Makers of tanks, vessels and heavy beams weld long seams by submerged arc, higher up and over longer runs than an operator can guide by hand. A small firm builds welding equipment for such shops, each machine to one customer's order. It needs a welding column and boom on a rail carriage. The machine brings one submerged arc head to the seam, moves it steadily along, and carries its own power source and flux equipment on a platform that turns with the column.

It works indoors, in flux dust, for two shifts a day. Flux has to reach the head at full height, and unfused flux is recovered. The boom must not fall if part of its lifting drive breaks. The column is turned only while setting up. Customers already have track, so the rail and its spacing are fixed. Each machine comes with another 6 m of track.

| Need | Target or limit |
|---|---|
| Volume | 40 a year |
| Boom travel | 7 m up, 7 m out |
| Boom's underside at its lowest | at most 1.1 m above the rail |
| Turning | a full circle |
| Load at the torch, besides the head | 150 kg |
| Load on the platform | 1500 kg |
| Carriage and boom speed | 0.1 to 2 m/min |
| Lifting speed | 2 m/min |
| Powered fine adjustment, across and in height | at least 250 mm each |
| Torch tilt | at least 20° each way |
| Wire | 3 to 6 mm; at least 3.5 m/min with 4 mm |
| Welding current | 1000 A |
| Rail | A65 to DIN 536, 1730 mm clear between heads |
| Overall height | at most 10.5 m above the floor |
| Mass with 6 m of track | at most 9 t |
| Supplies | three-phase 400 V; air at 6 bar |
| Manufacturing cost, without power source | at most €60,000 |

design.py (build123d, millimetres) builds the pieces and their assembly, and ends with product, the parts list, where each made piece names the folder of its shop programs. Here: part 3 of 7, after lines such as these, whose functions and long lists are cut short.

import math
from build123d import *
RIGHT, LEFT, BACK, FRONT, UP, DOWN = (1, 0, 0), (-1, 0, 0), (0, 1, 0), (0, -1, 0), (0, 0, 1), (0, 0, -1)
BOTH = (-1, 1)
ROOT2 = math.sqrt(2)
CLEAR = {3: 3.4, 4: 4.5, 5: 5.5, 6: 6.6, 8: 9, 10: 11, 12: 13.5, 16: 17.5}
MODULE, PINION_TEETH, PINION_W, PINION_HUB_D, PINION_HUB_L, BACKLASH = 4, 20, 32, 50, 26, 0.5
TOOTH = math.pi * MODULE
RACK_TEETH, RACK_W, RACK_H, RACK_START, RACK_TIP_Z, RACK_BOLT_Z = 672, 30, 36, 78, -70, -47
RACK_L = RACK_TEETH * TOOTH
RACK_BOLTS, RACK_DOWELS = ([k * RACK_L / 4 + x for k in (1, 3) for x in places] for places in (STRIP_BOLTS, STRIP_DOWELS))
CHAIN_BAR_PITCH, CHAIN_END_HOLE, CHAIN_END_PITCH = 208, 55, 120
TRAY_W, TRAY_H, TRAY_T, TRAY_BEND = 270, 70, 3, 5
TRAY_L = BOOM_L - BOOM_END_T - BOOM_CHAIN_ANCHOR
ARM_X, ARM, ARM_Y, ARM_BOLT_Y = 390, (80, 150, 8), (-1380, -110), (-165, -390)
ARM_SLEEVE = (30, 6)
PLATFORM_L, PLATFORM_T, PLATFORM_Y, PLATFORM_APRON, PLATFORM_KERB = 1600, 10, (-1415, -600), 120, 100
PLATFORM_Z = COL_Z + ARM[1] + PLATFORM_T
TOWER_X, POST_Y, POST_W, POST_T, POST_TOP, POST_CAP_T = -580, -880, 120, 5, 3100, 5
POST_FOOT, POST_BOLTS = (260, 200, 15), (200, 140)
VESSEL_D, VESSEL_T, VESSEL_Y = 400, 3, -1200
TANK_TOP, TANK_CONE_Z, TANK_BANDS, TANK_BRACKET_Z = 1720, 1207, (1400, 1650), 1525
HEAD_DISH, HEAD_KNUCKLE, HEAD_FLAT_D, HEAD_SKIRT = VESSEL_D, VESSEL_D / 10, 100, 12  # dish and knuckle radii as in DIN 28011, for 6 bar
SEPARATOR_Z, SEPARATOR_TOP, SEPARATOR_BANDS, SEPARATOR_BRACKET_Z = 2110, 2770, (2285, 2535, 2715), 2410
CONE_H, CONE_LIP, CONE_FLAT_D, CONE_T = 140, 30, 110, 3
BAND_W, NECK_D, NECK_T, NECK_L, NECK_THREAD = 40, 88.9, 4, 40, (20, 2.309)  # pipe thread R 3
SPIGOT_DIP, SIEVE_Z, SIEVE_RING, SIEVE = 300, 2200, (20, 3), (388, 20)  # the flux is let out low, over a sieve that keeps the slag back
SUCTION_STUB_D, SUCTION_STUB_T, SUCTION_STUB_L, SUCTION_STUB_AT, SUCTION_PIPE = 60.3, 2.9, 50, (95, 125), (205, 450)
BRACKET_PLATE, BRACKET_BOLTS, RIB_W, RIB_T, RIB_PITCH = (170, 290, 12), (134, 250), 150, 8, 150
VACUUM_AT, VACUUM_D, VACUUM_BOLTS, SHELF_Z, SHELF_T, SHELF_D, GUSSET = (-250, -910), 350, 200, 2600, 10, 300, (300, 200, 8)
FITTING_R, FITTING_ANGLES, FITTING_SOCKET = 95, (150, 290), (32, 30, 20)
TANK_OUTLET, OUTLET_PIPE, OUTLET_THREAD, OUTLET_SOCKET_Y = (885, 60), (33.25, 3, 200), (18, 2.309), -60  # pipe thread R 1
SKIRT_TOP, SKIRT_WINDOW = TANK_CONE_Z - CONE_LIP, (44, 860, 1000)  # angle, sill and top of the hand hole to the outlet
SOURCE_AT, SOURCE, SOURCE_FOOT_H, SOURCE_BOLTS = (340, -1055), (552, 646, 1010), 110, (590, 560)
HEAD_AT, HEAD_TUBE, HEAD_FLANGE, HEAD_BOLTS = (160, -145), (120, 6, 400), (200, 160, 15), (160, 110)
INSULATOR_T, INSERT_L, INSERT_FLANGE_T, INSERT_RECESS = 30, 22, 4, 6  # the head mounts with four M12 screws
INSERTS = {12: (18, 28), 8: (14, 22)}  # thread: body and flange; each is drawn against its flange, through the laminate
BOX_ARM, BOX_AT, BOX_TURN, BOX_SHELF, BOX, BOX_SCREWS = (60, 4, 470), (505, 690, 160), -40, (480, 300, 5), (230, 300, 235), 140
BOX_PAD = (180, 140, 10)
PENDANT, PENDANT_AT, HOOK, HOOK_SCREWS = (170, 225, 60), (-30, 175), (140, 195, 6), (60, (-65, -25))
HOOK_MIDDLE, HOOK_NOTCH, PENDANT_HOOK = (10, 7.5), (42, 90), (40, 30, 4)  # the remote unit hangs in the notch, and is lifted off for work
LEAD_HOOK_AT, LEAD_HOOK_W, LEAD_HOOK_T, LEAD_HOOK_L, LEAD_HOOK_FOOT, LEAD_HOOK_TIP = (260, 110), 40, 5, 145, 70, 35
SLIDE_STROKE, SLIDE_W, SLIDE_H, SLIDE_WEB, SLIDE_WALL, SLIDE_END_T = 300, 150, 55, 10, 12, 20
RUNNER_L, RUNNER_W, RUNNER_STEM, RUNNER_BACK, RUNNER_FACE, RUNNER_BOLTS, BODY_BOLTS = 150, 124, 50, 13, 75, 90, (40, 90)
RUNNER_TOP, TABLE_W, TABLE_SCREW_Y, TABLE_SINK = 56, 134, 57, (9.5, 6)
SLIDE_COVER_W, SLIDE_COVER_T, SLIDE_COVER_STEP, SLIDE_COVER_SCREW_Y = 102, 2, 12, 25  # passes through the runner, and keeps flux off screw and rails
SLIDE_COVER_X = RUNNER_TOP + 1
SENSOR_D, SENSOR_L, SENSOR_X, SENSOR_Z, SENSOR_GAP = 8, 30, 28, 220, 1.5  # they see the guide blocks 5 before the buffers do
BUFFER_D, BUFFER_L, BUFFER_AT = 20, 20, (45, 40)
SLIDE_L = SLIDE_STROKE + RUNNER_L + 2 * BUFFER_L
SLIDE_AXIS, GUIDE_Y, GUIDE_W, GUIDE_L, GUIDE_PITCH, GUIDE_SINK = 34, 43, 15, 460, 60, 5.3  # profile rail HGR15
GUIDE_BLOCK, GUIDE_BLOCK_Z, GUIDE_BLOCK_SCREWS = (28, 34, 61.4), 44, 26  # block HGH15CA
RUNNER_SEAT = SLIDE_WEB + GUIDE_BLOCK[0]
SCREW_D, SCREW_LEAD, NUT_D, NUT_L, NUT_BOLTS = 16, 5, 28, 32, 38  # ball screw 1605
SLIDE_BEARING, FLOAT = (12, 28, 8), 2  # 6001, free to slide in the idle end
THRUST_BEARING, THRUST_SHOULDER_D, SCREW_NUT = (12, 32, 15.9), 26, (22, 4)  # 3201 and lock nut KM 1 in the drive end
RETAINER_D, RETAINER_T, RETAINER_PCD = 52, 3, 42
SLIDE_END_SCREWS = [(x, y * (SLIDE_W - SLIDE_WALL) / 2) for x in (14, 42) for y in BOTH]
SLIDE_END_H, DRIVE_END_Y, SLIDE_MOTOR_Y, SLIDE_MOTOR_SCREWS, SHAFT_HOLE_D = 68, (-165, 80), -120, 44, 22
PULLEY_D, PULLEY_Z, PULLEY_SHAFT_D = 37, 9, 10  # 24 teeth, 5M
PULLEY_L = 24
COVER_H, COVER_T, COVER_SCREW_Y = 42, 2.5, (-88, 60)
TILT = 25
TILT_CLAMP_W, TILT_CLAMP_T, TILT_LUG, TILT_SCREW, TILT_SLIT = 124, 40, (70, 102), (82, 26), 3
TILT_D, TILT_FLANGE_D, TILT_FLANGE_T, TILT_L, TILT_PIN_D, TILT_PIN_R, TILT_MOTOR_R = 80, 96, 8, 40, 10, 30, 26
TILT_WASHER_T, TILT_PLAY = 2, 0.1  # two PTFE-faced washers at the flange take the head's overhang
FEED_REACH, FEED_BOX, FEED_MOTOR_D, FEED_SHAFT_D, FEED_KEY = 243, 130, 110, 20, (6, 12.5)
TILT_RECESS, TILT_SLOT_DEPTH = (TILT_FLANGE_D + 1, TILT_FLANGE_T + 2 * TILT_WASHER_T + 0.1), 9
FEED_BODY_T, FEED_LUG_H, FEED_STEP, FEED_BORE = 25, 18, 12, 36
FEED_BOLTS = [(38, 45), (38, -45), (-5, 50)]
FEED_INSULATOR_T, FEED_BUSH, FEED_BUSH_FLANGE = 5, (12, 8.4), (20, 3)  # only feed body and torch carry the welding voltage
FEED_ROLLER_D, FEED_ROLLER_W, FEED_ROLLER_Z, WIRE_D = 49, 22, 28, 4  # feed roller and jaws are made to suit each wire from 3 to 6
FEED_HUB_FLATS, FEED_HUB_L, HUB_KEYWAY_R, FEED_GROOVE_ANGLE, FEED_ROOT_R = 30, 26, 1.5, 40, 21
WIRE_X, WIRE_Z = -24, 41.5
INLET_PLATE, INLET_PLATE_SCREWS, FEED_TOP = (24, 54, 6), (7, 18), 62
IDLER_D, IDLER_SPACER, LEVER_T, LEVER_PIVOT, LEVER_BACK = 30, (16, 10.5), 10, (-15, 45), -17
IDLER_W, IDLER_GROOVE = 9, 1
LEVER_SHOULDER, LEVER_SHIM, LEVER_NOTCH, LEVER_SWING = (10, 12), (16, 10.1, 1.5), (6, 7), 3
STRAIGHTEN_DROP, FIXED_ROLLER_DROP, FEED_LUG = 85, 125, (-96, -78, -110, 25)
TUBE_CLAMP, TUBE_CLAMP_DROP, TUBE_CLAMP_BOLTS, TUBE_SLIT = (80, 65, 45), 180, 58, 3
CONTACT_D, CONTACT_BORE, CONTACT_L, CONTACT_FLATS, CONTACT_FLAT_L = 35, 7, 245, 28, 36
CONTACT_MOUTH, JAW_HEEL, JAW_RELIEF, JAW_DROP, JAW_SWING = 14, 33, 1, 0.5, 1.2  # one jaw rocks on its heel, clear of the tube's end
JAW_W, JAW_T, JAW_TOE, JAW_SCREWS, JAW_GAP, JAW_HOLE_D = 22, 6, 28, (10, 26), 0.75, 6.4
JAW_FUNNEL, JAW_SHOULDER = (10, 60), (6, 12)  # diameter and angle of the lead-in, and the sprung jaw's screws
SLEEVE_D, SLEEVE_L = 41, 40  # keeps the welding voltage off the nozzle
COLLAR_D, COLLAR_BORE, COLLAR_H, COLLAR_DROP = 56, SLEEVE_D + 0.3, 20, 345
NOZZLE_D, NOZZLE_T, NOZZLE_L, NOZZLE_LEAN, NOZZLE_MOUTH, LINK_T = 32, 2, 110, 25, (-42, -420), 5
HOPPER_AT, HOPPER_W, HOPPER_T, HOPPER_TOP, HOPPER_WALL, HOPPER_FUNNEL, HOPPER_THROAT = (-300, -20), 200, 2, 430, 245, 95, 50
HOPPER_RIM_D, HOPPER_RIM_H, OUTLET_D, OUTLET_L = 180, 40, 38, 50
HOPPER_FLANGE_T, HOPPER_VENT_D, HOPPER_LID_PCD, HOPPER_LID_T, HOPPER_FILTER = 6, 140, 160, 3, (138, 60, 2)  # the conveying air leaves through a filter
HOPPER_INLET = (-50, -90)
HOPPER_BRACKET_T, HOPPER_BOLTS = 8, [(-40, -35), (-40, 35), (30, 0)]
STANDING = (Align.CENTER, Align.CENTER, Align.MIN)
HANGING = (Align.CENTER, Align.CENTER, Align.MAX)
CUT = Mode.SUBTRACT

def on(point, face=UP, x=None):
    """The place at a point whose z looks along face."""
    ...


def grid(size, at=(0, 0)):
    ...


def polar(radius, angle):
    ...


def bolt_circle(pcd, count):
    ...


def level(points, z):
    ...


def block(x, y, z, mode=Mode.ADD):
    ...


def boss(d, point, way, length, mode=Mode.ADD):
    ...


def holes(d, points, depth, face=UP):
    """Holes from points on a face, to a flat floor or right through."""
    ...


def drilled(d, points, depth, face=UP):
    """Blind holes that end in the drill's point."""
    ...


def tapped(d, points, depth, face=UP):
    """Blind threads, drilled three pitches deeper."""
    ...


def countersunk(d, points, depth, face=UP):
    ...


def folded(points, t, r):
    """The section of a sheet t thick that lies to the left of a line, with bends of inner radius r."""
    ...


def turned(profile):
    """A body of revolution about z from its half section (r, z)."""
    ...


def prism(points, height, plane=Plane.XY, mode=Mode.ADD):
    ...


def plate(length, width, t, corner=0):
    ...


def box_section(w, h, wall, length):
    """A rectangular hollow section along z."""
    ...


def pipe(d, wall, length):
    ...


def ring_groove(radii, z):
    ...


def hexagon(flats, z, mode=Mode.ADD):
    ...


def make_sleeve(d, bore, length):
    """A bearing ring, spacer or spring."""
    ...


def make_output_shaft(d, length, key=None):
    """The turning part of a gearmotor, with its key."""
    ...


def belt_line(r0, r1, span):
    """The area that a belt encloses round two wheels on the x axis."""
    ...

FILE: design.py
def make_rack():
    """Four stock lengths, set by gauge from the lower track and then dowelled; the teeth point to -z from the pitch line at z = 0."""
    slope = math.tan(math.radians(20))
    gap = lambda z: TOOTH / 4 - z * slope
    tooth = [(-gap(-MODULE), -MODULE), (-gap(1.25 * MODULE), 1.25 * MODULE), (gap(1.25 * MODULE), 1.25 * MODULE), (gap(-MODULE), -MODULE)]
    line = [((k + 0.5) * TOOTH + x, z) for k in range(RACK_TEETH) for x, z in tooth]
    outline = [(0, -MODULE), *line, (RACK_L, -MODULE), (RACK_L, RACK_H - MODULE), (0, RACK_H - MODULE)]
    with BuildPart() as part:
        add(Solid.extrude(Face(Wire.make_polygon([(x, -RACK_W / 2, z) for x, z in outline])), (0, RACK_W, 0)), clean=False)
        for d, places in ((CLEAR[8], RACK_BOLTS), (8, RACK_DOWELS)):
            holes(d, [(x, RACK_W / 2, RACK_BOLT_Z - RACK_TIP_Z - MODULE) for x in places], RACK_W, BACK)
    return part.part


def make_chain_tray():
    with BuildPart() as part:
        with BuildSketch(Plane.YZ):
            add(folded([(-TRAY_W / 2, TRAY_H), (-TRAY_W / 2, 0), (TRAY_W / 2, 0), (TRAY_W / 2, TRAY_H)], TRAY_T, TRAY_BEND))
        extrude(amount=TRAY_L)
        holes(CLEAR[6], [(CHAIN_END_HOLE, s * CHAIN_END_PITCH / 2, TRAY_T) for s in BOTH], TRAY_T)
    return part.part


def make_box_pad():
    with BuildPart() as part:
        plate(*BOX_PAD)
    return part.part


def make_box_arm():
    with BuildPart() as part:
        box_section(BOX_ARM[0], *BOX_ARM)
    return part.part


BOX_X = BOX[0] / 2 + 8
BOX_BOLTS = grid((2 * BOX_X, BOX_SCREWS))


def make_box_shelf():
    with BuildPart() as part:
        plate(*BOX_SHELF, 15)
        holes(CLEAR[6], level(BOX_BOLTS, BOX_SHELF[2]), BOX_SHELF[2])
    return part.part


def control_box():
    """A case with a sunk front toward -y."""
    plate(*BOX)
    block((12 - BOX[0] / 2, BOX[0] / 2 - 12), (-BOX[1] / 2, 10 - BOX[1] / 2), (12, BOX[2] - 12), CUT)
    holes(6, [(0, s * BOX_SCREWS / 2, 0) for s in BOTH], 12, DOWN)


def make_slide_controller():
    with BuildPart() as part:
        control_box()
        boss(8, (-BOX[0] / 2 + 6, -40, 0), UP, 10)
    return part.part


def make_process_controller():
    front = 10 - BOX[1] / 2
    with BuildPart() as part:
        control_box()
        block((-75, 75), (front - 4, front), (160, 205))  # display
        with Locations(*[(x, front, z) for x in (-10, 20, 50) for z in (50, 85, 120)]):  # keys
            Box(22, 8, 22)
        boss(40, (-65, front, 80), FRONT, 22)
        boss(24, (0, -60, BOX[2]), UP, 8)
    return part.part


def make_pendant_plate():
    with BuildPart() as part:
        with BuildSketch():
            with Locations(HOOK_MIDDLE):
                RectangleRounded(*HOOK[:2], 8)
            with Locations((0, HOOK_NOTCH[1])):
                Rectangle(HOOK_NOTCH[0], HOOK[1], align=(Align.CENTER, Align.MIN), mode=CUT)
        extrude(amount=HOOK[2])
        countersunk(6, [(HOOK_SCREWS[0], z, 0) for z in HOOK_SCREWS[1]], HOOK[2], DOWN)
    return part.part


def make_lead_hook():
    """Carries the remote unit's spare lead; it stands out along x."""
    with BuildPart() as part:
        with BuildSketch(Plane.XZ):
            add(folded([(0, LEAD_HOOK_FOOT), (0, 0), (LEAD_HOOK_L, 0), (LEAD_HOOK_L, LEAD_HOOK_TIP)], LEAD_HOOK_T, LEAD_HOOK_T))
        extrude(amount=LEAD_HOOK_W / 2, both=True)
    return part.part


def make_pendant():
    """The remote unit: four rows of motion keys over the stop button and the reset key, and a hook on its back."""
    (w, h, t), (hook_w, drop, wall), seat, gap = PENDANT, PENDANT_HOOK, HOOK_NOTCH[1], HOOK[2] + 0.5
    with BuildPart() as part:
        plate(w, h, t, 22)
        with BuildSketch(Plane.XY.offset(t)):
            RectangleRounded(w - 24, h - 24, 12)
        extrude(amount=-6, mode=CUT)
        with Locations(*[(x, y, t - 6) for x in (-45, 0, 45) for y in (-25, 10, 45, 80)], (-50, -72, t - 6)):
            Cylinder(11, 5, align=STANDING)
        boss(38, (0, -72, t - 6), UP, 22)
        block((-hook_w / 2, hook_w / 2), (seat, seat + wall), (-gap, 0))
        block((-hook_w / 2, hook_w / 2), (seat - drop, seat + wall), (-gap - wall, -gap))
    return part.part


def make_head_tube():
    with BuildPart() as part:
        box_section(HEAD_TUBE[0], *HEAD_TUBE)
    return part.part


def make_head_flange():
    with BuildPart() as part:
        plate(*HEAD_FLANGE, 8)
        holes(CLEAR[12], level(grid(HEAD_BOLTS), HEAD_FLANGE[2]), HEAD_FLANGE[2])
        holes(30, [(0, 0, HEAD_FLANGE[2])], HEAD_FLANGE[2])  # vents the tube
    return part.part


INSERT_SEATS = {12: [on((*p, INSERT_RECESS)) for p in grid(HEAD_BOLTS)], 8: [on((*p, INSULATOR_T - INSERT_RECESS), DOWN) for p in grid(BODY_BOLTS[::-1])]}


def make_insulator():
    with BuildPart() as part:
        plate(*HEAD_FLANGE[:2], INSULATOR_T)
        for d, points, z, face in ((12, grid(HEAD_BOLTS), 0, DOWN), (8, grid(BODY_BOLTS[::-1]), INSULATOR_T, UP)):
            holes(INSERTS[d][0], level(points, z), INSULATOR_T, face)
            holes(INSERTS[d][1] + 1, level(points, z), INSERT_RECESS + INSERT_FLANGE_T, face)
    return part.part


def insert_profile(d):
    body, flange = INSERTS[d][0] / 2 - 0.05, INSERTS[d][1] / 2
    return [(body - 0.5, INSERT_L), (body, INSERT_L - 0.5), (body, INSERT_FLANGE_T), (flange, INSERT_FLANGE_T), (flange, 0)]


def threaded_insert(d):
    with BuildPart() as part:
        turned([(d / 2, INSERT_L), *insert_profile(d), (d / 2, 0)])
    return part.part


def make_bracket_insert():
    return threaded_insert(12)


def make_slide_insert():
    return threaded_insert(8)


# ---------------------------------------------------------------- Head slides

BEARING_SEAT, THRUST_SEAT = SLIDE_BEARING[1], THRUST_BEARING[1]
THRUST_Z = SLIDE_END_T - THRUST_BEARING[2]
RETAINER_SCREWS = bolt_circle(RETAINER_PCD, 4)
TABLE_SCREWS = [(s * TABLE_SCREW_Y, k * GUIDE_BLOCK_Z) for s in BOTH for k in (-1, 0, 1)]
SLIDE_COVER_SCREWS = [(s * SLIDE_COVER_SCREW_Y, SLIDE_COVER_STEP / 2) for s in BOTH]
SENSOR_HOLES = [(SENSOR_X, SLIDE_W / 2, s * SENSOR_Z) for s in BOTH]
SENSOR_TIP = GUIDE_Y + GUIDE_BLOCK[1] / 2 + SENSOR_GAP
RUNNER_HOLES = grid((RUNNER_BOLTS,) * 2)
GUIDE_SCREWS = [k * GUIDE_PITCH / 2 for k in range(-7, 8, 2)]
GUIDE_BLOCKS = grid((2 * GUIDE_Y, 2 * GUIDE_BLOCK_Z))
BLOCK_SCREW_SINK = (8.5, 6)
BLOCK_SCREWS = [p for middle in GUIDE_BLOCKS for p in grid((GUIDE_BLOCK_SCREWS,) * 2, middle)]
NUT_SCREWS = [(SLIDE_AXIS, s * NUT_BOLTS / 2) for s in BOTH]
SLIDE_MOTOR_BOLTS = [(SLIDE_AXIS + s * SLIDE_MOTOR_SCREWS / 2, SLIDE_MOTOR_Y) for s in BOTH]
COVER_SCREWS = [(SLIDE_AXIS, y) for y in COVER_SCREW_Y]
SLIDE_HALF = [(0, SLIDE_W / 2 - 2), (2, SLIDE_W / 2), (SLIDE_H - 2, SLIDE_W / 2), (SLIDE_H, SLIDE_W / 2 - 2), (SLIDE_H, SLIDE_W / 2 - SLIDE_WALL),
              (SLIDE_WEB + 2, SLIDE_W / 2 - SLIDE_WALL), (SLIDE_WEB, SLIDE_W / 2 - SLIDE_WALL - 2)]
SLIDE_SECTION = SLIDE_HALF + [(x, -y) for x, y in SLIDE_HALF[::-1]]


def make_slide_body():
    with BuildPart() as part:
        prism(SLIDE_SECTION, SLIDE_L, Plane.XY.offset(-SLIDE_L / 2))
        countersunk(8, [(SLIDE_WEB, y, z) for y, z in grid(BODY_BOLTS)], SLIDE_WEB, RIGHT)
        holes(4, [(SLIDE_WEB, s * GUIDE_Y, z) for s in BOTH for z in GUIDE_SCREWS], SLIDE_WEB, RIGHT)
        for s in BOTH:
            tapped(6, level(SLIDE_END_SCREWS, s * SLIDE_L / 2), 14, (0, 0, s))
        holes(SENSOR_D, SENSOR_HOLES, SLIDE_WALL, BACK)
    return part.part


def slide_end(y):
    """An end plate; z = 0 is its inner face, with the buffer's thread."""
    block((0, SLIDE_END_H), y, (0, SLIDE_END_T))
    holes(6, [(*BUFFER_AT, 0)], SLIDE_END_T, DOWN)
    holes(CLEAR[6], level(SLIDE_END_SCREWS, 0), SLIDE_END_T, DOWN)


def cover_step():
    block((SLIDE_COVER_X, SLIDE_END_H), DRIVE_END_Y, (0, SLIDE_COVER_STEP), CUT)
    tapped(4, [(SLIDE_COVER_X, *p) for p in SLIDE_COVER_SCREWS], 8, RIGHT)


def make_idle_end():
    with BuildPart() as part:
        slide_end((-SLIDE_W / 2, SLIDE_W / 2))
        fillet(part.edges().filter_by(Axis.Z).filter_by(GeomType.LINE).filter_by(lambda e: abs(e.center().Y) > SLIDE_W / 2 - 1), 4)
        cover_step()
        holes(BEARING_SEAT, [(SLIDE_AXIS, 0, 0)], SLIDE_BEARING[2] + FLOAT, DOWN)
        holes(SHAFT_HOLE_D, [(SLIDE_AXIS, 0, 0)], SLIDE_END_T, DOWN)
    return part.part


def make_drive_end():
    with BuildPart() as part:
        slide_end(DRIVE_END_Y)
        fillet(part.edges().filter_by(Axis.Z).group_by(Axis.Y)[0], 28)
        fillet(part.edges().filter_by(Axis.Z).group_by(Axis.Y)[-1], 8)
        cover_step()
        holes(THRUST_SEAT, [(SLIDE_AXIS, 0, SLIDE_END_T)], THRUST_BEARING[2])
        holes(THRUST_SHOULDER_D, [(SLIDE_AXIS, 0, 0)], SLIDE_END_T, DOWN)
        tapped(4, [(SLIDE_AXIS + x, y, SLIDE_END_T) for x, y in RETAINER_SCREWS], 8)
        holes(SHAFT_HOLE_D, [(SLIDE_AXIS, SLIDE_MOTOR_Y, 0)], SLIDE_END_T, DOWN)
        holes(CLEAR[5], level(SLIDE_MOTOR_BOLTS, 0), SLIDE_END_T, DOWN)
        holes(4, level(COVER_SCREWS, 0), SLIDE_END_T, DOWN)
    return part.part


def make_bearing_retainer():
    with BuildPart() as part:
        pipe(RETAINER_D, (RETAINER_D - THRUST_SHOULDER_D) / 2, RETAINER_T)
        holes(CLEAR[4], level(RETAINER_SCREWS, RETAINER_T), RETAINER_T)
    return part.part


def make_runner():
    with BuildPart() as part:
        top, screws = RUNNER_L / 2, [(RUNNER_TOP, y, z) for y, z in BLOCK_SCREWS]
        block((RUNNER_SEAT, RUNNER_TOP), (-RUNNER_W / 2, RUNNER_W / 2), (-top, top))
        block((RUNNER_BACK, RUNNER_SEAT), (-RUNNER_STEM / 2, RUNNER_STEM / 2), (-top, top))
        holes(CLEAR[4], screws, RUNNER_TOP - RUNNER_SEAT, RIGHT)
        holes(BLOCK_SCREW_SINK[0], screws, BLOCK_SCREW_SINK[1], RIGHT)
        holes(SHAFT_HOLE_D, [(SLIDE_AXIS, 0, top)], RUNNER_L)
        holes(NUT_D, [(SLIDE_AXIS, 0, top)], NUT_L + 1)
        tapped(5, level(NUT_SCREWS, top), 12)
        holes(5, [(RUNNER_TOP, y, z) for y, z in TABLE_SCREWS], RUNNER_TOP - RUNNER_SEAT, RIGHT)
    return part.part


TABLE_CHANNEL = (SLIDE_COVER_W + 2, SLIDE_COVER_T + 2)


def make_runner_table():
    """Bridges the slide's cover."""
    t, top, screws = RUNNER_FACE - RUNNER_TOP, RUNNER_L / 2, [(RUNNER_FACE, y, z) for y, z in TABLE_SCREWS]
    with BuildPart() as part:
        block((RUNNER_TOP, RUNNER_FACE), (-TABLE_W / 2, TABLE_W / 2), (-top, top))
        block((RUNNER_TOP, RUNNER_TOP + TABLE_CHANNEL[1]), (-TABLE_CHANNEL[0] / 2, TABLE_CHANNEL[0] / 2), (-top, top), CUT)
        holes(CLEAR[5], screws, t, RIGHT)
        holes(TABLE_SINK[0], screws, TABLE_SINK[1], RIGHT)
        holes(8, [(RUNNER_FACE, y, z) for y, z in RUNNER_HOLES + grid(BODY_BOLTS[::-1])], t, RIGHT)
        holes(TILT_PIN_D, [(RUNNER_FACE, 0, -TILT_PIN_R)], t, RIGHT)
    return part.part


def make_slide_cover():
    with BuildPart() as part:
        plate(SLIDE_L + 2 * SLIDE_COVER_STEP - 1, SLIDE_COVER_W, SLIDE_COVER_T)
        holes(CLEAR[4], [(s * (SLIDE_L / 2 + z), y, SLIDE_COVER_T) for s in BOTH for y, z in SLIDE_COVER_SCREWS], SLIDE_COVER_T)
    return part.part


def make_slide_switch():
    """z = 0 is the outside of the slide's wall, where its lock nut bears."""
    with BuildPart() as part:
        boss(SENSOR_D, (0, 0, SENSOR_TIP - SLIDE_W / 2), UP, SENSOR_L)
        hexagon(13, (0, 4))
    return part.part


def guide_section(play=0):
    """The rail's section with its ball grooves; x = 0 is its foot."""
    half = [(0, GUIDE_W / 2 + play), (8, GUIDE_W / 2 + play), (10, GUIDE_W / 2 - 2 + play), (12, GUIDE_W / 2 + play), (GUIDE_W + play, GUIDE_W / 2 + play)]
    return half + [(x, -y) for x, y in half[::-1]]


def make_profile_rail():
    screws = [(GUIDE_W, 0, z) for z in GUIDE_SCREWS]
    with BuildPart() as part:
        prism(guide_section(), GUIDE_L, Plane.XY.offset(-GUIDE_L / 2))
        holes(CLEAR[4], screws, GUIDE_W, RIGHT)
        holes(7.5, screws, GUIDE_SINK, RIGHT)
    return part.part


GUIDE_BLOCK_THREADS = [(GUIDE_BLOCK[0], y, z) for y, z in grid((GUIDE_BLOCK_SCREWS,) * 2)]


def make_guide_block():
    h, w, length = GUIDE_BLOCK
    with BuildPart() as part:
        block((4.3, h), (-w / 2, w / 2), (-length / 2, length / 2))
        prism(guide_section(0.02), length, Plane.XY.offset(-length / 2), CUT)
        holes(4, GUIDE_BLOCK_THREADS, 5, RIGHT)
    return part.part


def make_slide_buffer():
    with BuildPart() as part:
        boss(BUFFER_D, (0, 0, 0), UP, BUFFER_L)
        boss(6, (0, 0, 0), DOWN, 15)
    return part.part


def make_ball_screw():
    """Its ball track is left off"""
    end, out = SLIDE_L / 2, SLIDE_L / 2 + SLIDE_END_T + PULLEY_Z
    bore, _, width = SLIDE_BEARING
    with BuildPart() as part:
        turned([(0, -end - width), (bore / 2, -end - width), (bore / 2, -end), (SCREW_D / 2, -end), (SCREW_D / 2, end + THRUST_Z), (bore / 2, end + THRUST_Z), (bore / 2, out),
                (PULLEY_SHAFT_D / 2, out), (PULLEY_SHAFT_D / 2, out + PULLEY_L), (0, out + PULLEY_L)])
    return part.part


def make_screw_nut():
    d, t = SCREW_NUT
    with BuildPart() as part:
        pipe(d, (d - THRUST_BEARING[0]) / 2, t)
        with PolarLocations(d / 2, 4):
            Box(4, 3, 2 * t, mode=CUT)
    return part.part


def make_ball_nut():
    with BuildPart() as part:
        with BuildSketch():
            Circle(24)
            Rectangle(40, 48, mode=Mode.INTERSECT)
        extrude(amount=10)
        boss(NUT_D, (0, 0, 0), DOWN, NUT_L)
        holes(SCREW_D + 0.04, [(0, 0, 10)], NUT_L + 10)
        holes(CLEAR[5], [(0, s * NUT_BOLTS / 2, 10) for s in BOTH], 10)
    return part.part


def make_slide_motor():
    with BuildPart() as part:
        turned([(0, 0), (30, 0), (30, -55), (28, -57), (28, -140), (20, -146), (20, -165), (0, -165)])
        holes(PULLEY_SHAFT_D + 0.06, [(0, 0, 0)], 40)
        holes(PULLEY_SHAFT_D + 9, [(0, 0, -30)], 10)
        holes(5, [(s * SLIDE_MOTOR_SCREWS / 2, 0, 0) for s in BOTH], 12)
    return part.part


def make_pulley():
    r, bore = PULLEY_D / 2, PULLEY_SHAFT_D / 2
    with BuildPart() as part:
        turned([(bore, 0), (r + 2.5, 0), (r + 2.5, 1.5), (r, 1.5), (r, 12.5), (r + 2.5, 12.5), (r + 2.5, 14), (11, 14), (11, PULLEY_L), (bore, PULLEY_L)])
        holes(4, [(11, 0, 19)], 8, RIGHT)
    return part.part


def make_slide_belt():
    r = PULLEY_D / 2
    with BuildPart() as part:
        extrude(belt_line(r + 2, r + 2, -SLIDE_MOTOR_Y), 4.5, both=True)
        extrude(belt_line(r, r, -SLIDE_MOTOR_Y), 4.5, both=True, mode=CUT)
    return part.part


def cover_body(inset):
    with BuildPart() as body:
        block((inset, SLIDE_END_H - inset), (DRIVE_END_Y[0] + inset, DRIVE_END_Y[1] - inset), (0, COVER_H - inset))
        fillet(body.edges().filter_by(Axis.Z).group_by(Axis.Y)[0], 28 - inset)
        fillet(body.edges().filter_by(Axis.Z).group_by(Axis.Y)[-1], 8 - inset)
        fillet(body.edges().group_by(Axis.Z)[-1], 7 - inset)
    return body.part


def make_belt_cover():
    outside, room = cover_body(0), cover_body(COVER_T)
    with BuildPart() as part:
        add(outside)
        add(room, mode=CUT)
        for point in level(COVER_SCREWS, 0):
            boss(10, point, UP, COVER_H)
        holes(CLEAR[4], level(COVER_SCREWS, COVER_H), COVER_H)
    return part.part


# ---------------------------------------------------------------- Head; the feed unit's pieces stand on the gearbox's face

TILT_BOLTS = RUNNER_HOLES[:3]
TILT_MOTOR_BOLTS = [polar(TILT_MOTOR_R, a) for a in (0, 90, 180)]
PRESSURE_X = WIRE_X - (WIRE_D + IDLER_D) / 2
PRESSURE_SWING = math.degrees((-PRESSURE_X - (FEED_ROLLER_D + IDLER_D) / 2 - IDLER_GROOVE) / LEVER_PIVOT[1])  # without wire, until the rollers meet
FIXED_ROLLER = (WIRE_X + (WIRE_D + IDLER_D) / 2, -FIXED_ROLLER_DROP)
LEVER_PIVOTS = [(PRESSURE_X + LEVER_PIVOT[0], LEVER_PIVOT[1]), (PRESSURE_X + LEVER_PIVOT[0], -STRAIGHTEN_DROP - LEVER_PIVOT[1])]
KNOB_Z = FEED_BODY_T + 7
CLAMP_SCREWS = [(WIRE_X + s * TUBE_CLAMP_BOLTS / 2, -TUBE_CLAMP_DROP) for s in BOTH]
CONTACT_TOP = TUBE_CLAMP[2] / 2 - TUBE_CLAMP_DROP
CLAMP_AXIS = WIRE_Z - FEED_STEP
CLAMP_PINCH = TUBE_CLAMP[1] - 9


def tilt_outline():
    with BuildSketch() as outline:
        Rectangle(TILT_CLAMP_W, TILT_CLAMP_W)
        Rectangle(*TILT_LUG, align=(Align.CENTER, Align.MIN))
        fillet(outline.vertices(), 7)
    return outline.sketch


def make_tilt_clamp():
    """Three screws hold it; its fourth corner is the jaw that the tilt screw draws shut."""
    t = TILT_CLAMP_T
    with BuildPart() as part:
        extrude(tilt_outline(), t)
        holes(TILT_D, [(0, 0, 0)], t, DOWN)
        holes(TILT_RECESS[0], [(0, 0, 0)], TILT_RECESS[1], DOWN)
        block((-TILT_SLIT / 2, TILT_SLIT / 2), (0, TILT_LUG[1]), (0, t), CUT)
        holes(CLEAR[8], level(TILT_BOLTS, t), t)
        holes(15, level(TILT_BOLTS, t), 9)
        holes(12, [(0, *TILT_SCREW)], TILT_LUG[0], RIGHT)
        holes(CLEAR[12], [(0, *TILT_SCREW)], TILT_LUG[0], LEFT)
    return part.part


TILT_R = (TILT_D - TILT_PLAY) / 2
TILT_PROFILE = [(TILT_R - 1, TILT_L), (TILT_R, TILT_L - 1), (TILT_R, TILT_FLANGE_T), (TILT_FLANGE_D / 2, TILT_FLANGE_T), (TILT_FLANGE_D / 2, 0)]


def make_tilt_spigot():
    """A pin in the runner's table ends the tilt at the ends of the curved slot."""
    with BuildPart() as part:
        turned([(0, TILT_L), *TILT_PROFILE, (0, 0)])
        with BuildSketch():
            SlotArc(Edge.make_circle(TILT_PIN_R, start_angle=270.4 - TILT, end_angle=269.6 + TILT), TILT_PIN_D + 0.4)
        extrude(amount=TILT_SLOT_DEPTH, mode=CUT)
        holes(CLEAR[8], level(TILT_MOTOR_BOLTS, 0), TILT_L, DOWN)
        holes(15, level(TILT_MOTOR_BOLTS, 0), 9, DOWN)
    return part.part


def make_feed_motor():
    """A worm gearmotor: its shaft leaves the face at z = 0, and the motor lies along +x."""
    half = FEED_BOX / 2
    with BuildPart() as part:
        with BuildSketch():
            RectangleRounded(FEED_BOX, FEED_BOX, 14)
        extrude(amount=-FEED_BOX)
        boss(FEED_MOTOR_D - 8, (half, 0, -half), RIGHT, FEED_REACH - half)
        for x, length in ((half, 16), (half + 50, 14), (FEED_REACH - 60, 48)):
            boss(FEED_MOTOR_D, (x, 0, -half), RIGHT, length)
        holes(FEED_SHAFT_D + 0.06, [(0, 0, 0)], 40)
        holes(FEED_SHAFT_D + 9, [(0, 0, -30)], 10)
        holes(8, level(FEED_BOLTS, 0), 20)
        holes(8, level(HOPPER_BOLTS, -FEED_BOX), 20, DOWN)
        holes(8, [(FEED_REACH, y, x - half) for x, y in TILT_MOTOR_BOLTS], 20, RIGHT)
    return part.part


FEED_SHOULDER = FEED_INSULATOR_T + FEED_ROLLER_Z

FEED_SHAFT_L = FEED_SHOULDER + FEED_HUB_L - 1


def make_feed_shaft():
    with BuildPart() as part:
        add(make_output_shaft(FEED_SHAFT_D, FEED_SHAFT_L, (*FEED_KEY, FEED_HUB_L - 2)))
        boss(FEED_SHAFT_D + 8, (0, 0, 1), UP, FEED_SHOULDER - 1)
        holes(8, [(0, 0, FEED_SHAFT_L)], 20)
    return part.part


def make_feed_insulator():
    t = FEED_INSULATOR_T
    with BuildPart() as part:
        plate(FEED_BOX, FEED_BOX, t, 14)
        holes(FEED_BORE, [(0, 0, t)], t)
        holes(CLEAR[8], level(FEED_BOLTS, t), t)
    return part.part


FEED_BUSH_L = FEED_BUSH_FLANGE[1] + FEED_BODY_T - 0.5
FEED_BUSH_PROFILE = [(FEED_BUSH[0] / 2 - 0.1, FEED_BUSH_L), (FEED_BUSH[0] / 2 - 0.1, FEED_BUSH_FLANGE[1]), (FEED_BUSH_FLANGE[0] / 2, FEED_BUSH_FLANGE[1]), (FEED_BUSH_FLANGE[0] / 2, 0)]


def make_feed_bush():
    """Insulates a screw of the feed body; z = 0 lies under the washer."""
    with BuildPart() as part:
        turned([(FEED_BUSH[1] / 2, FEED_BUSH_L), *FEED_BUSH_PROFILE, (FEED_BUSH[1] / 2, 0)])
    return part.part


FEED_OUTLINE = [(50, FEED_TOP), (-70, FEED_TOP), (FEED_LUG[0], FEED_LUG[3]), (FEED_LUG[0], FEED_LUG[2]), (-68, -150), (-68, -205), (18, -205), (18, -100), (50, -62)]


def make_feed_body():
    t = FEED_BODY_T
    with BuildPart() as part:
        with BuildSketch() as outline:
            Polygon(*FEED_OUTLINE, align=None)
            fillet(outline.vertices(), 10)
        extrude(amount=t + FEED_LUG_H)
        block((FEED_LUG[1], 100), (-250, 100), (t, t + FEED_LUG_H), CUT)  # leaves the lug for the knobs
        block((-150, 100), (-250, CONTACT_TOP), (FEED_STEP, t), CUT)  # seat of the tube clamp
        holes(FEED_BORE, [(0, 0, t)], t)
        holes(FEED_BUSH[0], level(FEED_BOLTS, t), t)
        tapped(5, [(WIRE_X, FEED_TOP, z) for z in INLET_PLATE_SCREWS], 12, BACK)
        holes(CLEAR[8], level(CLAMP_SCREWS, t), t)
        holes(8, level(LEVER_PIVOTS, t), t)
        holes(10, [(*FIXED_ROLLER, t)], t)
        holes(8, [(FEED_LUG[1], y, KNOB_Z) for y in (0, -STRAIGHTEN_DROP)], FEED_LUG[1] - FEED_LUG[0], RIGHT)
    return part.part


FEED_ROLLER_RISE = (FEED_HUB_L - FEED_ROLLER_W) / 2
FEED_GROOVE_Z = WIRE_Z - FEED_ROLLER_Z - FEED_ROLLER_RISE
FEED_FLANK = math.radians(FEED_GROOVE_ANGLE / 2)
FEED_ROOT, FEED_MOUTH = ((r + WIRE_X + WIRE_D / 2 / math.sin(FEED_FLANK)) * math.tan(FEED_FLANK) for r in (FEED_ROOT_R, FEED_ROLLER_D / 2))  # half widths
FEED_ROLLER_FLATS = FEED_HUB_FLATS + 0.2


def make_feed_roller():
    """Its narrow groove wedges the wire."""
    r, w, z = FEED_ROLLER_D / 2, FEED_ROLLER_W, FEED_GROOVE_Z
    with BuildPart() as part:
        turned([(0, 0), (r, 0), (r, z - FEED_MOUTH), (FEED_ROOT_R, z - FEED_ROOT), (FEED_ROOT_R, z + FEED_ROOT), (r, z + FEED_MOUTH), (r, w), (0, w)])
        hexagon(FEED_ROLLER_FLATS, (0, w), CUT)
    return part.part


def make_roller_hub():
    """Insulates the feed roller from the motor's shaft; its milled keyway reaches past the key."""
    with BuildPart() as part:
        hexagon(FEED_HUB_FLATS, (0, FEED_HUB_L))
        boss(FEED_SHAFT_D, (0, 0, 0), UP, FEED_HUB_L, CUT)
        with BuildSketch():
            with Locations(((FEED_KEY[1] + HUB_KEYWAY_R) / 2, 0)):
                RectangleRounded(FEED_KEY[1] + HUB_KEYWAY_R, FEED_KEY[0], HUB_KEYWAY_R)
        extrude(amount=FEED_HUB_L, mode=CUT)
    return part.part


def make_idler():
    """A track roller whose groove keeps the wire in line."""
    r = WIRE_D / 2 + 0.2
    with BuildPart() as part:
        pipe(IDLER_D + 2 * IDLER_GROOVE, IDLER_D / 2 + IDLER_GROOVE - 5, IDLER_W)
        with Locations((0, 0, IDLER_W / 2)):
            Torus(IDLER_D / 2 + r, r, mode=CUT)
    return part.part


def make_inlet_plate():
    """y = 0 lies at the feed body's back."""
    w, length, t = INLET_PLATE
    with BuildPart() as part:
        with BuildSketch():
            RectangleRounded(w, length, 4, align=(Align.CENTER, Align.MIN))
        extrude(amount=t)
        holes(CLEAR[5], [(0, y, t) for y in INLET_PLATE_SCREWS], t)
        holes(12, [(0, WIRE_Z, t)], t)
    return part.part


def make_inlet_guide():
    """Takes the wire's conduit at its top, and leads the wire close to the rollers; z = 0 is its shoulder."""
    bore, t = WIRE_D / 2 + 0.5, INLET_PLATE[2]
    with BuildPart() as part:
        hexagon(19, (0, 8))
        turned([(0, -46), (4, -46), (4, -t - 2), (6, -t - 2), (6, 8), (9, 8), (9, 33), (0, 33)])
        holes(2 * bore, [(0, 0, 33)], 79)
        drilled(13, [(0, 0, 33)], 20)
    return part.part


def make_roller_lever():
    """About its roller; a knob's point enters the notch in its back."""
    x, y = LEVER_PIVOT
    with BuildPart() as part:
        with BuildSketch() as outline:
            Polygon((LEVER_BACK, -16), (14, -16), (14, 12), (0, y + 14), (x - 14, y + 14), (x - 14, y - 10), (LEVER_BACK, 14), align=None)
            fillet(outline.vertices(), 8)
            with Locations((LEVER_BACK, 0)):
                Rectangle(2 * LEVER_NOTCH[0], LEVER_NOTCH[1], mode=CUT)
        extrude(amount=LEVER_T)
        holes(10, [(0, 0, LEVER_T)], LEVER_T)
        holes(LEVER_SHOULDER[0], [(x, y, LEVER_T)], LEVER_T)
    return part.part


IDLER_Z = FEED_BODY_T + LEVER_T + 2


def make_idler_spacer():
    return make_sleeve(*IDLER_SPACER, IDLER_Z - FEED_BODY_T)


def make_tube_clamp():
    """The contact tube runs along z; y = 0 lies on the feed body."""
    w, deep, h = TUBE_CLAMP
    with BuildPart() as part:
        block((-w / 2, w / 2), (0, deep), (0, h))
        holes(CONTACT_D, [(0, CLAMP_AXIS, h)], h)
        block((-TUBE_SLIT / 2, TUBE_SLIT / 2), (CLAMP_AXIS, deep), (0, h), CUT)
        tapped(8, [(s * TUBE_CLAMP_BOLTS / 2, 0, h / 2) for s in BOTH], 17, FRONT)
        holes(10, [(0, CLAMP_PINCH, h / 2)], w, LEFT)
        holes(CLEAR[10], [(0, CLAMP_PINCH, h / 2)], w, RIGHT)
    return part.part


LUG_BARREL, LUG_T = (28, 45), 4


def make_cable_lug():
    with BuildPart() as part:
        block((-14, 14), (-14, LUG_BARREL[0]), (0, LUG_T))
        boss(24, (0, LUG_BARREL[0], 0), UP, LUG_BARREL[1])
        holes(CLEAR[10], [(0, 0, LUG_T)], LUG_T)
    return part.part


def make_contact_tube():
    """z = 0 is its lower end; the flat toward +x is relieved under the sprung jaw."""
    with BuildPart() as part:
        pipe(CONTACT_D, (CONTACT_D - CONTACT_BORE) / 2, CONTACT_L)
        with Locations((0, 0, CONTACT_L)):
            Cone(0, CONTACT_MOUTH / 2, CONTACT_MOUTH / 2, align=HANGING, mode=CUT)
        for s in BOTH:
            block((s * CONTACT_FLATS / 2, s * CONTACT_D), (-CONTACT_D, CONTACT_D), (0, CONTACT_FLAT_L), CUT)
        block((CONTACT_FLATS / 2 - JAW_RELIEF, CONTACT_D), (-CONTACT_D, CONTACT_D), (0, JAW_HEEL), CUT)
        holes(5, [(CONTACT_FLATS / 2, 0, z - JAW_DROP) for z in JAW_SCREWS], CONTACT_FLATS, RIGHT)
    return part.part


JAW_BACK, JAW_VEE = CONTACT_FLATS / 2 + JAW_T, WIRE_D / 2 * ROOT2
JAW_FUNNEL_L = JAW_FUNNEL[0] / 2 / math.tan(math.radians(JAW_FUNNEL[1] / 2))


def make_contact_jaw():
    """x = 0 is the wire's axis and z = 0 the toe's top; a funnel wider than the tube's bore leads into the vee."""
    with BuildPart() as part:
        block((CONTACT_FLATS / 2, JAW_BACK), (-JAW_W / 2, JAW_W / 2), (0, CONTACT_FLAT_L - 1))
        block((JAW_GAP, JAW_BACK), (-JAW_W / 2, JAW_W / 2), (-JAW_TOE, 0))
        prism([(0, -JAW_VEE), (JAW_VEE, 0), (0, JAW_VEE)], JAW_TOE, Plane.XY.offset(-JAW_TOE), CUT)
        Cone(0, JAW_FUNNEL[0] / 2, JAW_FUNNEL_L, align=HANGING, mode=CUT)
        holes(JAW_HOLE_D, [(JAW_BACK, 0, z) for z in JAW_SCREWS], JAW_T, RIGHT)
    return part.part


SLEEVE_BORE = CONTACT_D + 0.2


def make_nozzle_sleeve():
    return make_sleeve(SLEEVE_D, SLEEVE_BORE, SLEEVE_L)


def make_nozzle_collar():
    with BuildPart() as part:
        pipe(COLLAR_D, (COLLAR_D - COLLAR_BORE) / 2, COLLAR_H)
        holes(6, [(COLLAR_D / 2, 0, COLLAR_H / 2)], 10, RIGHT)
    return part.part


def make_flux_nozzle():
    with BuildPart() as part:
        pipe(NOZZLE_D, NOZZLE_T, NOZZLE_L)
    return part.part


def make_nozzle_link():
    """From the collar to the leaning nozzle; x from the wire, y from the collar's underside."""
    lean = math.radians(NOZZLE_LEAN)
    edge = lambda y: NOZZLE_MOUTH[0] + NOZZLE_D / 2 / math.cos(lean) - (y - COLLAR_DROP - NOZZLE_MOUTH[1]) * math.tan(lean)
    with BuildPart() as part:
        prism([(-COLLAR_D / 2, 0), (-COLLAR_D / 2, COLLAR_H), (edge(COLLAR_H), COLLAR_H), (edge(0), 0)], LINK_T)
    return part.part


HOPPER_INSIDE = HOPPER_W / 2 - HOPPER_T
HOPPER_LEAN = math.atan2(HOPPER_INSIDE - HOPPER_THROAT / 2, HOPPER_FUNNEL)
HOPPER_FLOOR = HOPPER_TOP - HOPPER_WALL - HOPPER_FUNNEL - HOPPER_T * math.sin(HOPPER_LEAN)


def make_hopper_side():
    """The sides are welded corner to corner; z = 0 is the top."""
    inside, throat, depth = HOPPER_INSIDE, HOPPER_THROAT / 2, HOPPER_WALL + HOPPER_FUNNEL
    lean, knee = HOPPER_LEAN, HOPPER_T * math.tan(HOPPER_LEAN / 2)
    with BuildPart() as part:
        with BuildSketch(Plane.XZ):
            add(folded([(inside, 0), (inside, -HOPPER_WALL), (throat, -depth)], HOPPER_T, HOPPER_T))
        extrude(amount=inside - 0.3, both=True)
        slope = Plane((inside, 0, -HOPPER_WALL), x_dir=BACK, z_dir=(math.cos(lean), 0, -math.sin(lean)))
        run = math.hypot(inside - throat, HOPPER_FUNNEL)
        for s in BOTH:
            prism([(s * (inside - 0.3), -knee), (s * (inside - 0.8), -knee), (s * (throat - 0.3), -run), (s * (throat - 0.3), -run - 1), (s * inside, -run - 1), (s * inside, -knee)],
                  HOPPER_T + 0.2, slope.offset(-0.1), CUT)
    return part.part


def make_hopper_back():
    """The fourth side, with the hole for the flux hose's stub."""
    side = make_hopper_side()
    with BuildPart() as part:
        add(side)
        holes(OUTLET_D - 2 * HOPPER_T, [(HOPPER_W / 2, *HOPPER_INLET)], HOPPER_T, RIGHT)
    return part.part


def make_hopper_top():
    with BuildPart() as part:
        plate(HOPPER_W, HOPPER_W, HOPPER_T, 3)
        holes(HOPPER_RIM_D - 2 * HOPPER_T - 4, [(0, 0, HOPPER_T)], HOPPER_T)
    return part.part


def make_hopper_rim():
    with BuildPart() as part:
        pipe(HOPPER_RIM_D, HOPPER_T, HOPPER_RIM_H)
    return part.part


HOPPER_LID_SCREWS = bolt_circle(HOPPER_LID_PCD, 6)


def make_hopper_flange():
    with BuildPart() as part:
        pipe(HOPPER_RIM_D - 2 * HOPPER_T, (HOPPER_RIM_D - HOPPER_VENT_D) / 2 - HOPPER_T, HOPPER_FLANGE_T)
        holes(5, level(HOPPER_LID_SCREWS, HOPPER_FLANGE_T), HOPPER_FLANGE_T)
    return part.part


def make_hopper_filter():
    """Hangs by its flange under the lid; its pleats are left off"""
    d, depth, t = HOPPER_FILTER
    with BuildPart() as part:
        boss(HOPPER_RIM_D, (0, 0, 0), UP, t)
        boss(d, (0, 0, 0), DOWN, depth)
        holes(d - 30, [(0, 0, t)], depth)
        holes(CLEAR[5], level(HOPPER_LID_SCREWS, t), t)
    return part.part


def make_hopper_lid():
    """Shuts the hopper, so that the flux stops when it covers the inlet."""
    with BuildPart() as part:
        boss(HOPPER_RIM_D, (0, 0, 0), UP, HOPPER_LID_T)
        holes(CLEAR[5], level(HOPPER_LID_SCREWS, HOPPER_LID_T), HOPPER_LID_T)
        holes(10, level(bolt_circle(80, 12) + bolt_circle(40, 6), HOPPER_LID_T), HOPPER_LID_T)  # vents
    return part.part


def make_hopper_floor():
    with BuildPart() as part:
        plate(HOPPER_THROAT + 10, HOPPER_THROAT + 10, HOPPER_T, 3)
        holes(OUTLET_D - 2 * HOPPER_T, [(0, 0, HOPPER_T)], HOPPER_T)
    return part.part


def make_hopper_stub():
    with BuildPart() as part:
        pipe(OUTLET_D, HOPPER_T, OUTLET_L)
    return part.part


def make_flux_valve():
    """A set screw holds it on a stub; z = 0 is its top."""
    with BuildPart() as part:
        turned([(OUTLET_D / 2, 0), (25, 0), (25, -55), (16, -62), (16, -85), (13, -85), (13, -25), (OUTLET_D / 2, -25)])
        prism([(22, -36), (34, -36), (52, 10), (47, 12), (31, -30), (22, -30)], 8, Plane.XZ.offset(-4))  # lever
        holes(6, [(0, 25, -12)], 8, BACK)
    return part.part


def make_hopper_bracket():
    wall, foot = HOPPER_AT[0] + HOPPER_W / 2, HOPPER_TOP - HOPPER_WALL + 10
    with BuildPart() as part:
        prism([(50, -25), (50, 25), (-60, 60), (wall + 45, foot + 20), (wall + 20, foot + 130), (wall, foot + 130), (wall, foot), (wall + 25, foot - 90), (wall + 25, 0), (-60, -55)], HOPPER_BRACKET_T)
        holes(CLEAR[8], level(HOPPER_BOLTS, HOPPER_BRACKET_T), HOPPER_BRACKET_T)
    return part.part


# ---------------------------------------------------------------- Platform and flux tower

POST_ANCHORS = grid(POST_BOLTS, (TOWER_X, POST_Y))
SOURCE_ANCHORS = grid(SOURCE_BOLTS, SOURCE_AT)
POST_FACE = POST_Y - POST_W / 2
VACUUM_SCREWS = grid((VACUUM_BOLTS,) * 2)
SUCTION_MOUTH = (*polar(VACUUM_D / 2 + 10, SUCTION_PIPE[0]), SUCTION_PIPE[1])


def make_platform_arm():
    with BuildPart() as part:
        box_section(*ARM, ARM_Y[1] - ARM_Y[0])
        holes(ARM_SLEEVE[0], [(0, ARM[1] / 2, ARM_Y[1] - y) for y in ARM_BOLT_Y], ARM[1], BACK)
    return part.part


def make_arm_sleeve():
    """Takes a bolt's clamping force through the hollow arm."""
    with BuildPart() as part:
        pipe(*ARM_SLEEVE, ARM[1])
    return part.part


def make_platform():
    """z = 0 is its top; a kerb leans toward the column and an apron hangs from the outer edge."""
    outer, inner = PLATFORM_Y
    with BuildPart() as part:
        with BuildSketch(Plane.YZ):
            add(folded([(inner + PLATFORM_KERB, PLATFORM_KERB), (inner, 0), (outer, 0), (outer, -PLATFORM_APRON)], PLATFORM_T, 1.5 * PLATFORM_T))
        extrude(amount=PLATFORM_L / 2, both=True)
        holes(10, level(POST_ANCHORS + SOURCE_ANCHORS, 0), PLATFORM_T)
    return part.part


def make_post():
    with BuildPart() as part:
        box_section(POST_W, POST_W, POST_T, POST_TOP - POST_CAP_T - PLATFORM_Z - POST_FOOT[2])
    return part.part


def make_post_foot():
    with BuildPart() as part:
        plate(*POST_FOOT, 10)
        holes(CLEAR[10], level(grid(POST_BOLTS), POST_FOOT[2]), POST_FOOT[2])
        holes(30, [(0, 0, POST_FOOT[2])], POST_FOOT[2])  # vents the post
    return part.part


def make_post_cap():
    with BuildPart() as part:
        plate(POST_W + 12, POST_W + 12, POST_CAP_T, 12)
    return part.part


def make_vacuum_shelf():
    root = TOWER_X + POST_W / 2 - VACUUM_AT[0]
    y = POST_Y - VACUUM_AT[1]
    with BuildPart() as part:
        with BuildSketch():
            Circle(SHELF_D / 2 + 10)
            Polygon((root, y - POST_W / 2), (0, y - POST_W / 2), (0, y + POST_W / 2), (root, y + POST_W / 2), align=None)
        extrude(amount=SHELF_T)
        holes(CLEAR[8], level(VACUUM_SCREWS, SHELF_T), SHELF_T)
    return part.part


def make_shelf_gusset():
    length, drop, t = GUSSET
    with BuildPart() as part:
        prism([(0, 0), (length, 0), (length, -20), (20, -drop), (0, -drop)], t)
        with Locations((0, SEPARATOR_BRACKET_Z + BRACKET_BOLTS[1] / 2 - SHELF_Z + SHELF_T)):  # a strap bolt passes here
            Cylinder(18, 2 * t, mode=CUT)
    return part.part


def make_suction_unit():
    r = VACUUM_D / 2
    with BuildPart() as part:
        turned([(0, 0), (r - 10, 0), (r, 15), (r, 560), (r + 14, 560), (r + 14, 600), (r - 4, 606), (r - 10, 720), (r - 50, 775), (0, 785)])
        with BuildSketch(Plane.YZ):  # handle
            with Locations((0, 790)):
                RectangleRounded(220, 110, 35)
                RectangleRounded(180, 70, 20, mode=CUT)
        extrude(amount=16, both=True)
        ring_groove((r - 12, r), (690, 694))  # seam under the motor's cap
        with Locations(*[Rot(0, 0, a) * Pos(r - 6, 0, 650) for a in range(0, 360, 15)]):  # cooling slots
            Box(12, 14, 50, mode=CUT)
        boss(70, SUCTION_MOUTH, UP, 562 - SUCTION_MOUTH[2])  # inlet pipe
        with Locations(*[(*polar(r + 8, a), 560) for a in (115, 295)]):  # latches
            Box(30, 30, 110)
        holes(8, level(VACUUM_SCREWS, 0), 14, DOWN)
    return part.part


def make_tank_shell():
    with BuildPart() as part:
        pipe(VESSEL_D, VESSEL_T, TANK_TOP - SKIRT_TOP)
    return part.part


def make_tank_skirt():
    """With an opening for the outlet pipe, and a hand hole toward +x."""
    angle, sill, top = SKIRT_WINDOW
    with BuildPart() as part:
        pipe(VESSEL_D, VESSEL_T, SKIRT_TOP - PLATFORM_Z)
        holes(TANK_OUTLET[1], [(0, -VESSEL_D / 2, TANK_OUTLET[0] - PLATFORM_Z)], 20, FRONT)
        prism([(0, 0), polar(VESSEL_D, -angle / 2), polar(VESSEL_D, angle / 2)], top - sill, Plane.XY.offset(sill - PLATFORM_Z), CUT)
    return part.part


def make_separator_shell():
    with BuildPart() as part:
        pipe(VESSEL_D, VESSEL_T, SEPARATOR_TOP - SEPARATOR_Z)
    return part.part


def make_sieve_ring():
    with BuildPart() as part:
        pipe(VESSEL_D - 2 * VESSEL_T, *SIEVE_RING)
    return part.part


def make_sieve():
    """Its mesh is drawn as a sheet"""
    d, h = SIEVE
    with BuildPart() as part:
        boss(d, (0, 0, 0), UP, h)
        holes(d - 4, [(0, 0, h)], h - 0.6)
    return part.part


def make_vessel_band():
    with BuildPart() as part:
        pipe(VESSEL_D + 2 * VESSEL_T, VESSEL_T, BAND_W)
    return part.part


NECK_BORE = NECK_D - 2 * NECK_T
CONE_MANDREL = [(NECK_BORE / 2, 0), (CONE_FLAT_D / 2, 0), (VESSEL_D / 2 - VESSEL_T - CONE_T, CONE_H), (VESSEL_D / 2 - VESSEL_T - CONE_T, CONE_H + CONE_LIP)]
CONE_BEND = 20
HEAD_SLOPE = math.degrees(math.asin((VESSEL_D / 2 - VESSEL_T - HEAD_KNUCKLE - HEAD_FLAT_D / 2) / (HEAD_DISH - HEAD_KNUCKLE)))
HEAD_H = HEAD_DISH - (HEAD_DISH - HEAD_KNUCKLE) * math.cos(math.radians(HEAD_SLOPE)) + HEAD_SKIRT
FITTING_LEAN = math.degrees(math.asin((FITTING_R - HEAD_FLAT_D / 2) / HEAD_DISH))
FITTING_SAG = FITTING_SOCKET[2] ** 2 * math.sin(math.radians(FITTING_LEAN)) / 8 / FITTING_R
FITTINGS = [Rot(0, 0, a) * Pos(HEAD_FLAT_D / 2, 0, HEAD_DISH) * Rot(0, 180 - FITTING_LEAN, 0) * Pos(0, 0, HEAD_DISH + VESSEL_T - FITTING_SAG) for a in FITTING_ANGLES]


def make_vessel_cone():
    """Spun; z = 0 is the inside of its flat, and its lip fits the shell."""
    with BuildPart() as part:
        with BuildSketch(Plane.XZ):
            add(folded(CONE_MANDREL[::-1], CONE_T, CONE_BEND))
        revolve(axis=Axis.Z)
    return part.part


def head_line(t=0):
    """Flat, dish, knuckle and skirt of the tank's head, t outside its mandrel."""
    with BuildLine() as line:
        flat = Line((NECK_BORE / 2, -t), (HEAD_FLAT_D / 2, -t))
        dish = JernArc(flat @ 1, flat % 1, HEAD_DISH + t, HEAD_SLOPE)
        knuckle = JernArc(dish @ 1, dish % 1, HEAD_KNUCKLE + t, 90 - HEAD_SLOPE)
        PolarLine(knuckle @ 1, HEAD_SKIRT, 90)
    return line.wire()


def make_tank_head():
    """Spun; z = 0 is the inside of its flat."""
    inside, outside = head_line(), head_line(VESSEL_T)
    section = Face(Wire([*inside.edges(), *outside.edges(), *[Edge.make_line(inside @ k, outside @ k) for k in (0, 1)]]))
    with BuildPart() as part:
        with BuildSketch(Plane.XZ):
            add(section)
        revolve(axis=Axis.Z)
        with Locations(*FITTINGS):
            Cylinder(6, 4 * VESSEL_T, mode=CUT)
    return part.part


def make_vessel_neck():
    with BuildPart() as part:
        pipe(NECK_D, NECK_T, NECK_L)
    return part.part


TANK_CROWN = TANK_TOP + HEAD_H + VESSEL_T
CONE_FOOT = SEPARATOR_Z - CONE_H - CONE_T
VALVE_GAP = CONE_FOOT - TANK_CROWN - 2 * NECK_L


def make_filling_valve():
    """Its union nuts take the necks of tank and separator; z = 0 is the end of the tank's neck."""
    gap, r = VALVE_GAP, NECK_D / 2
    with BuildPart() as part:
        turned([(r, -20), (r + 12, -20), (r + 12, 5), (r + 6, 10), (r + 6, gap - 10), (r + 12, gap - 5), (r + 12, gap + 20), (r, gap + 20), (r, gap), (NECK_BORE / 2, gap), (NECK_BORE / 2, 0), (r, 0)])
        boss(56, (0, -r - 2, gap / 2), FRONT, 150)  # air cylinder
    return part.part


def make_fitting_socket():
    d, length, bore = FITTING_SOCKET
    return make_sleeve(d, bore, length)
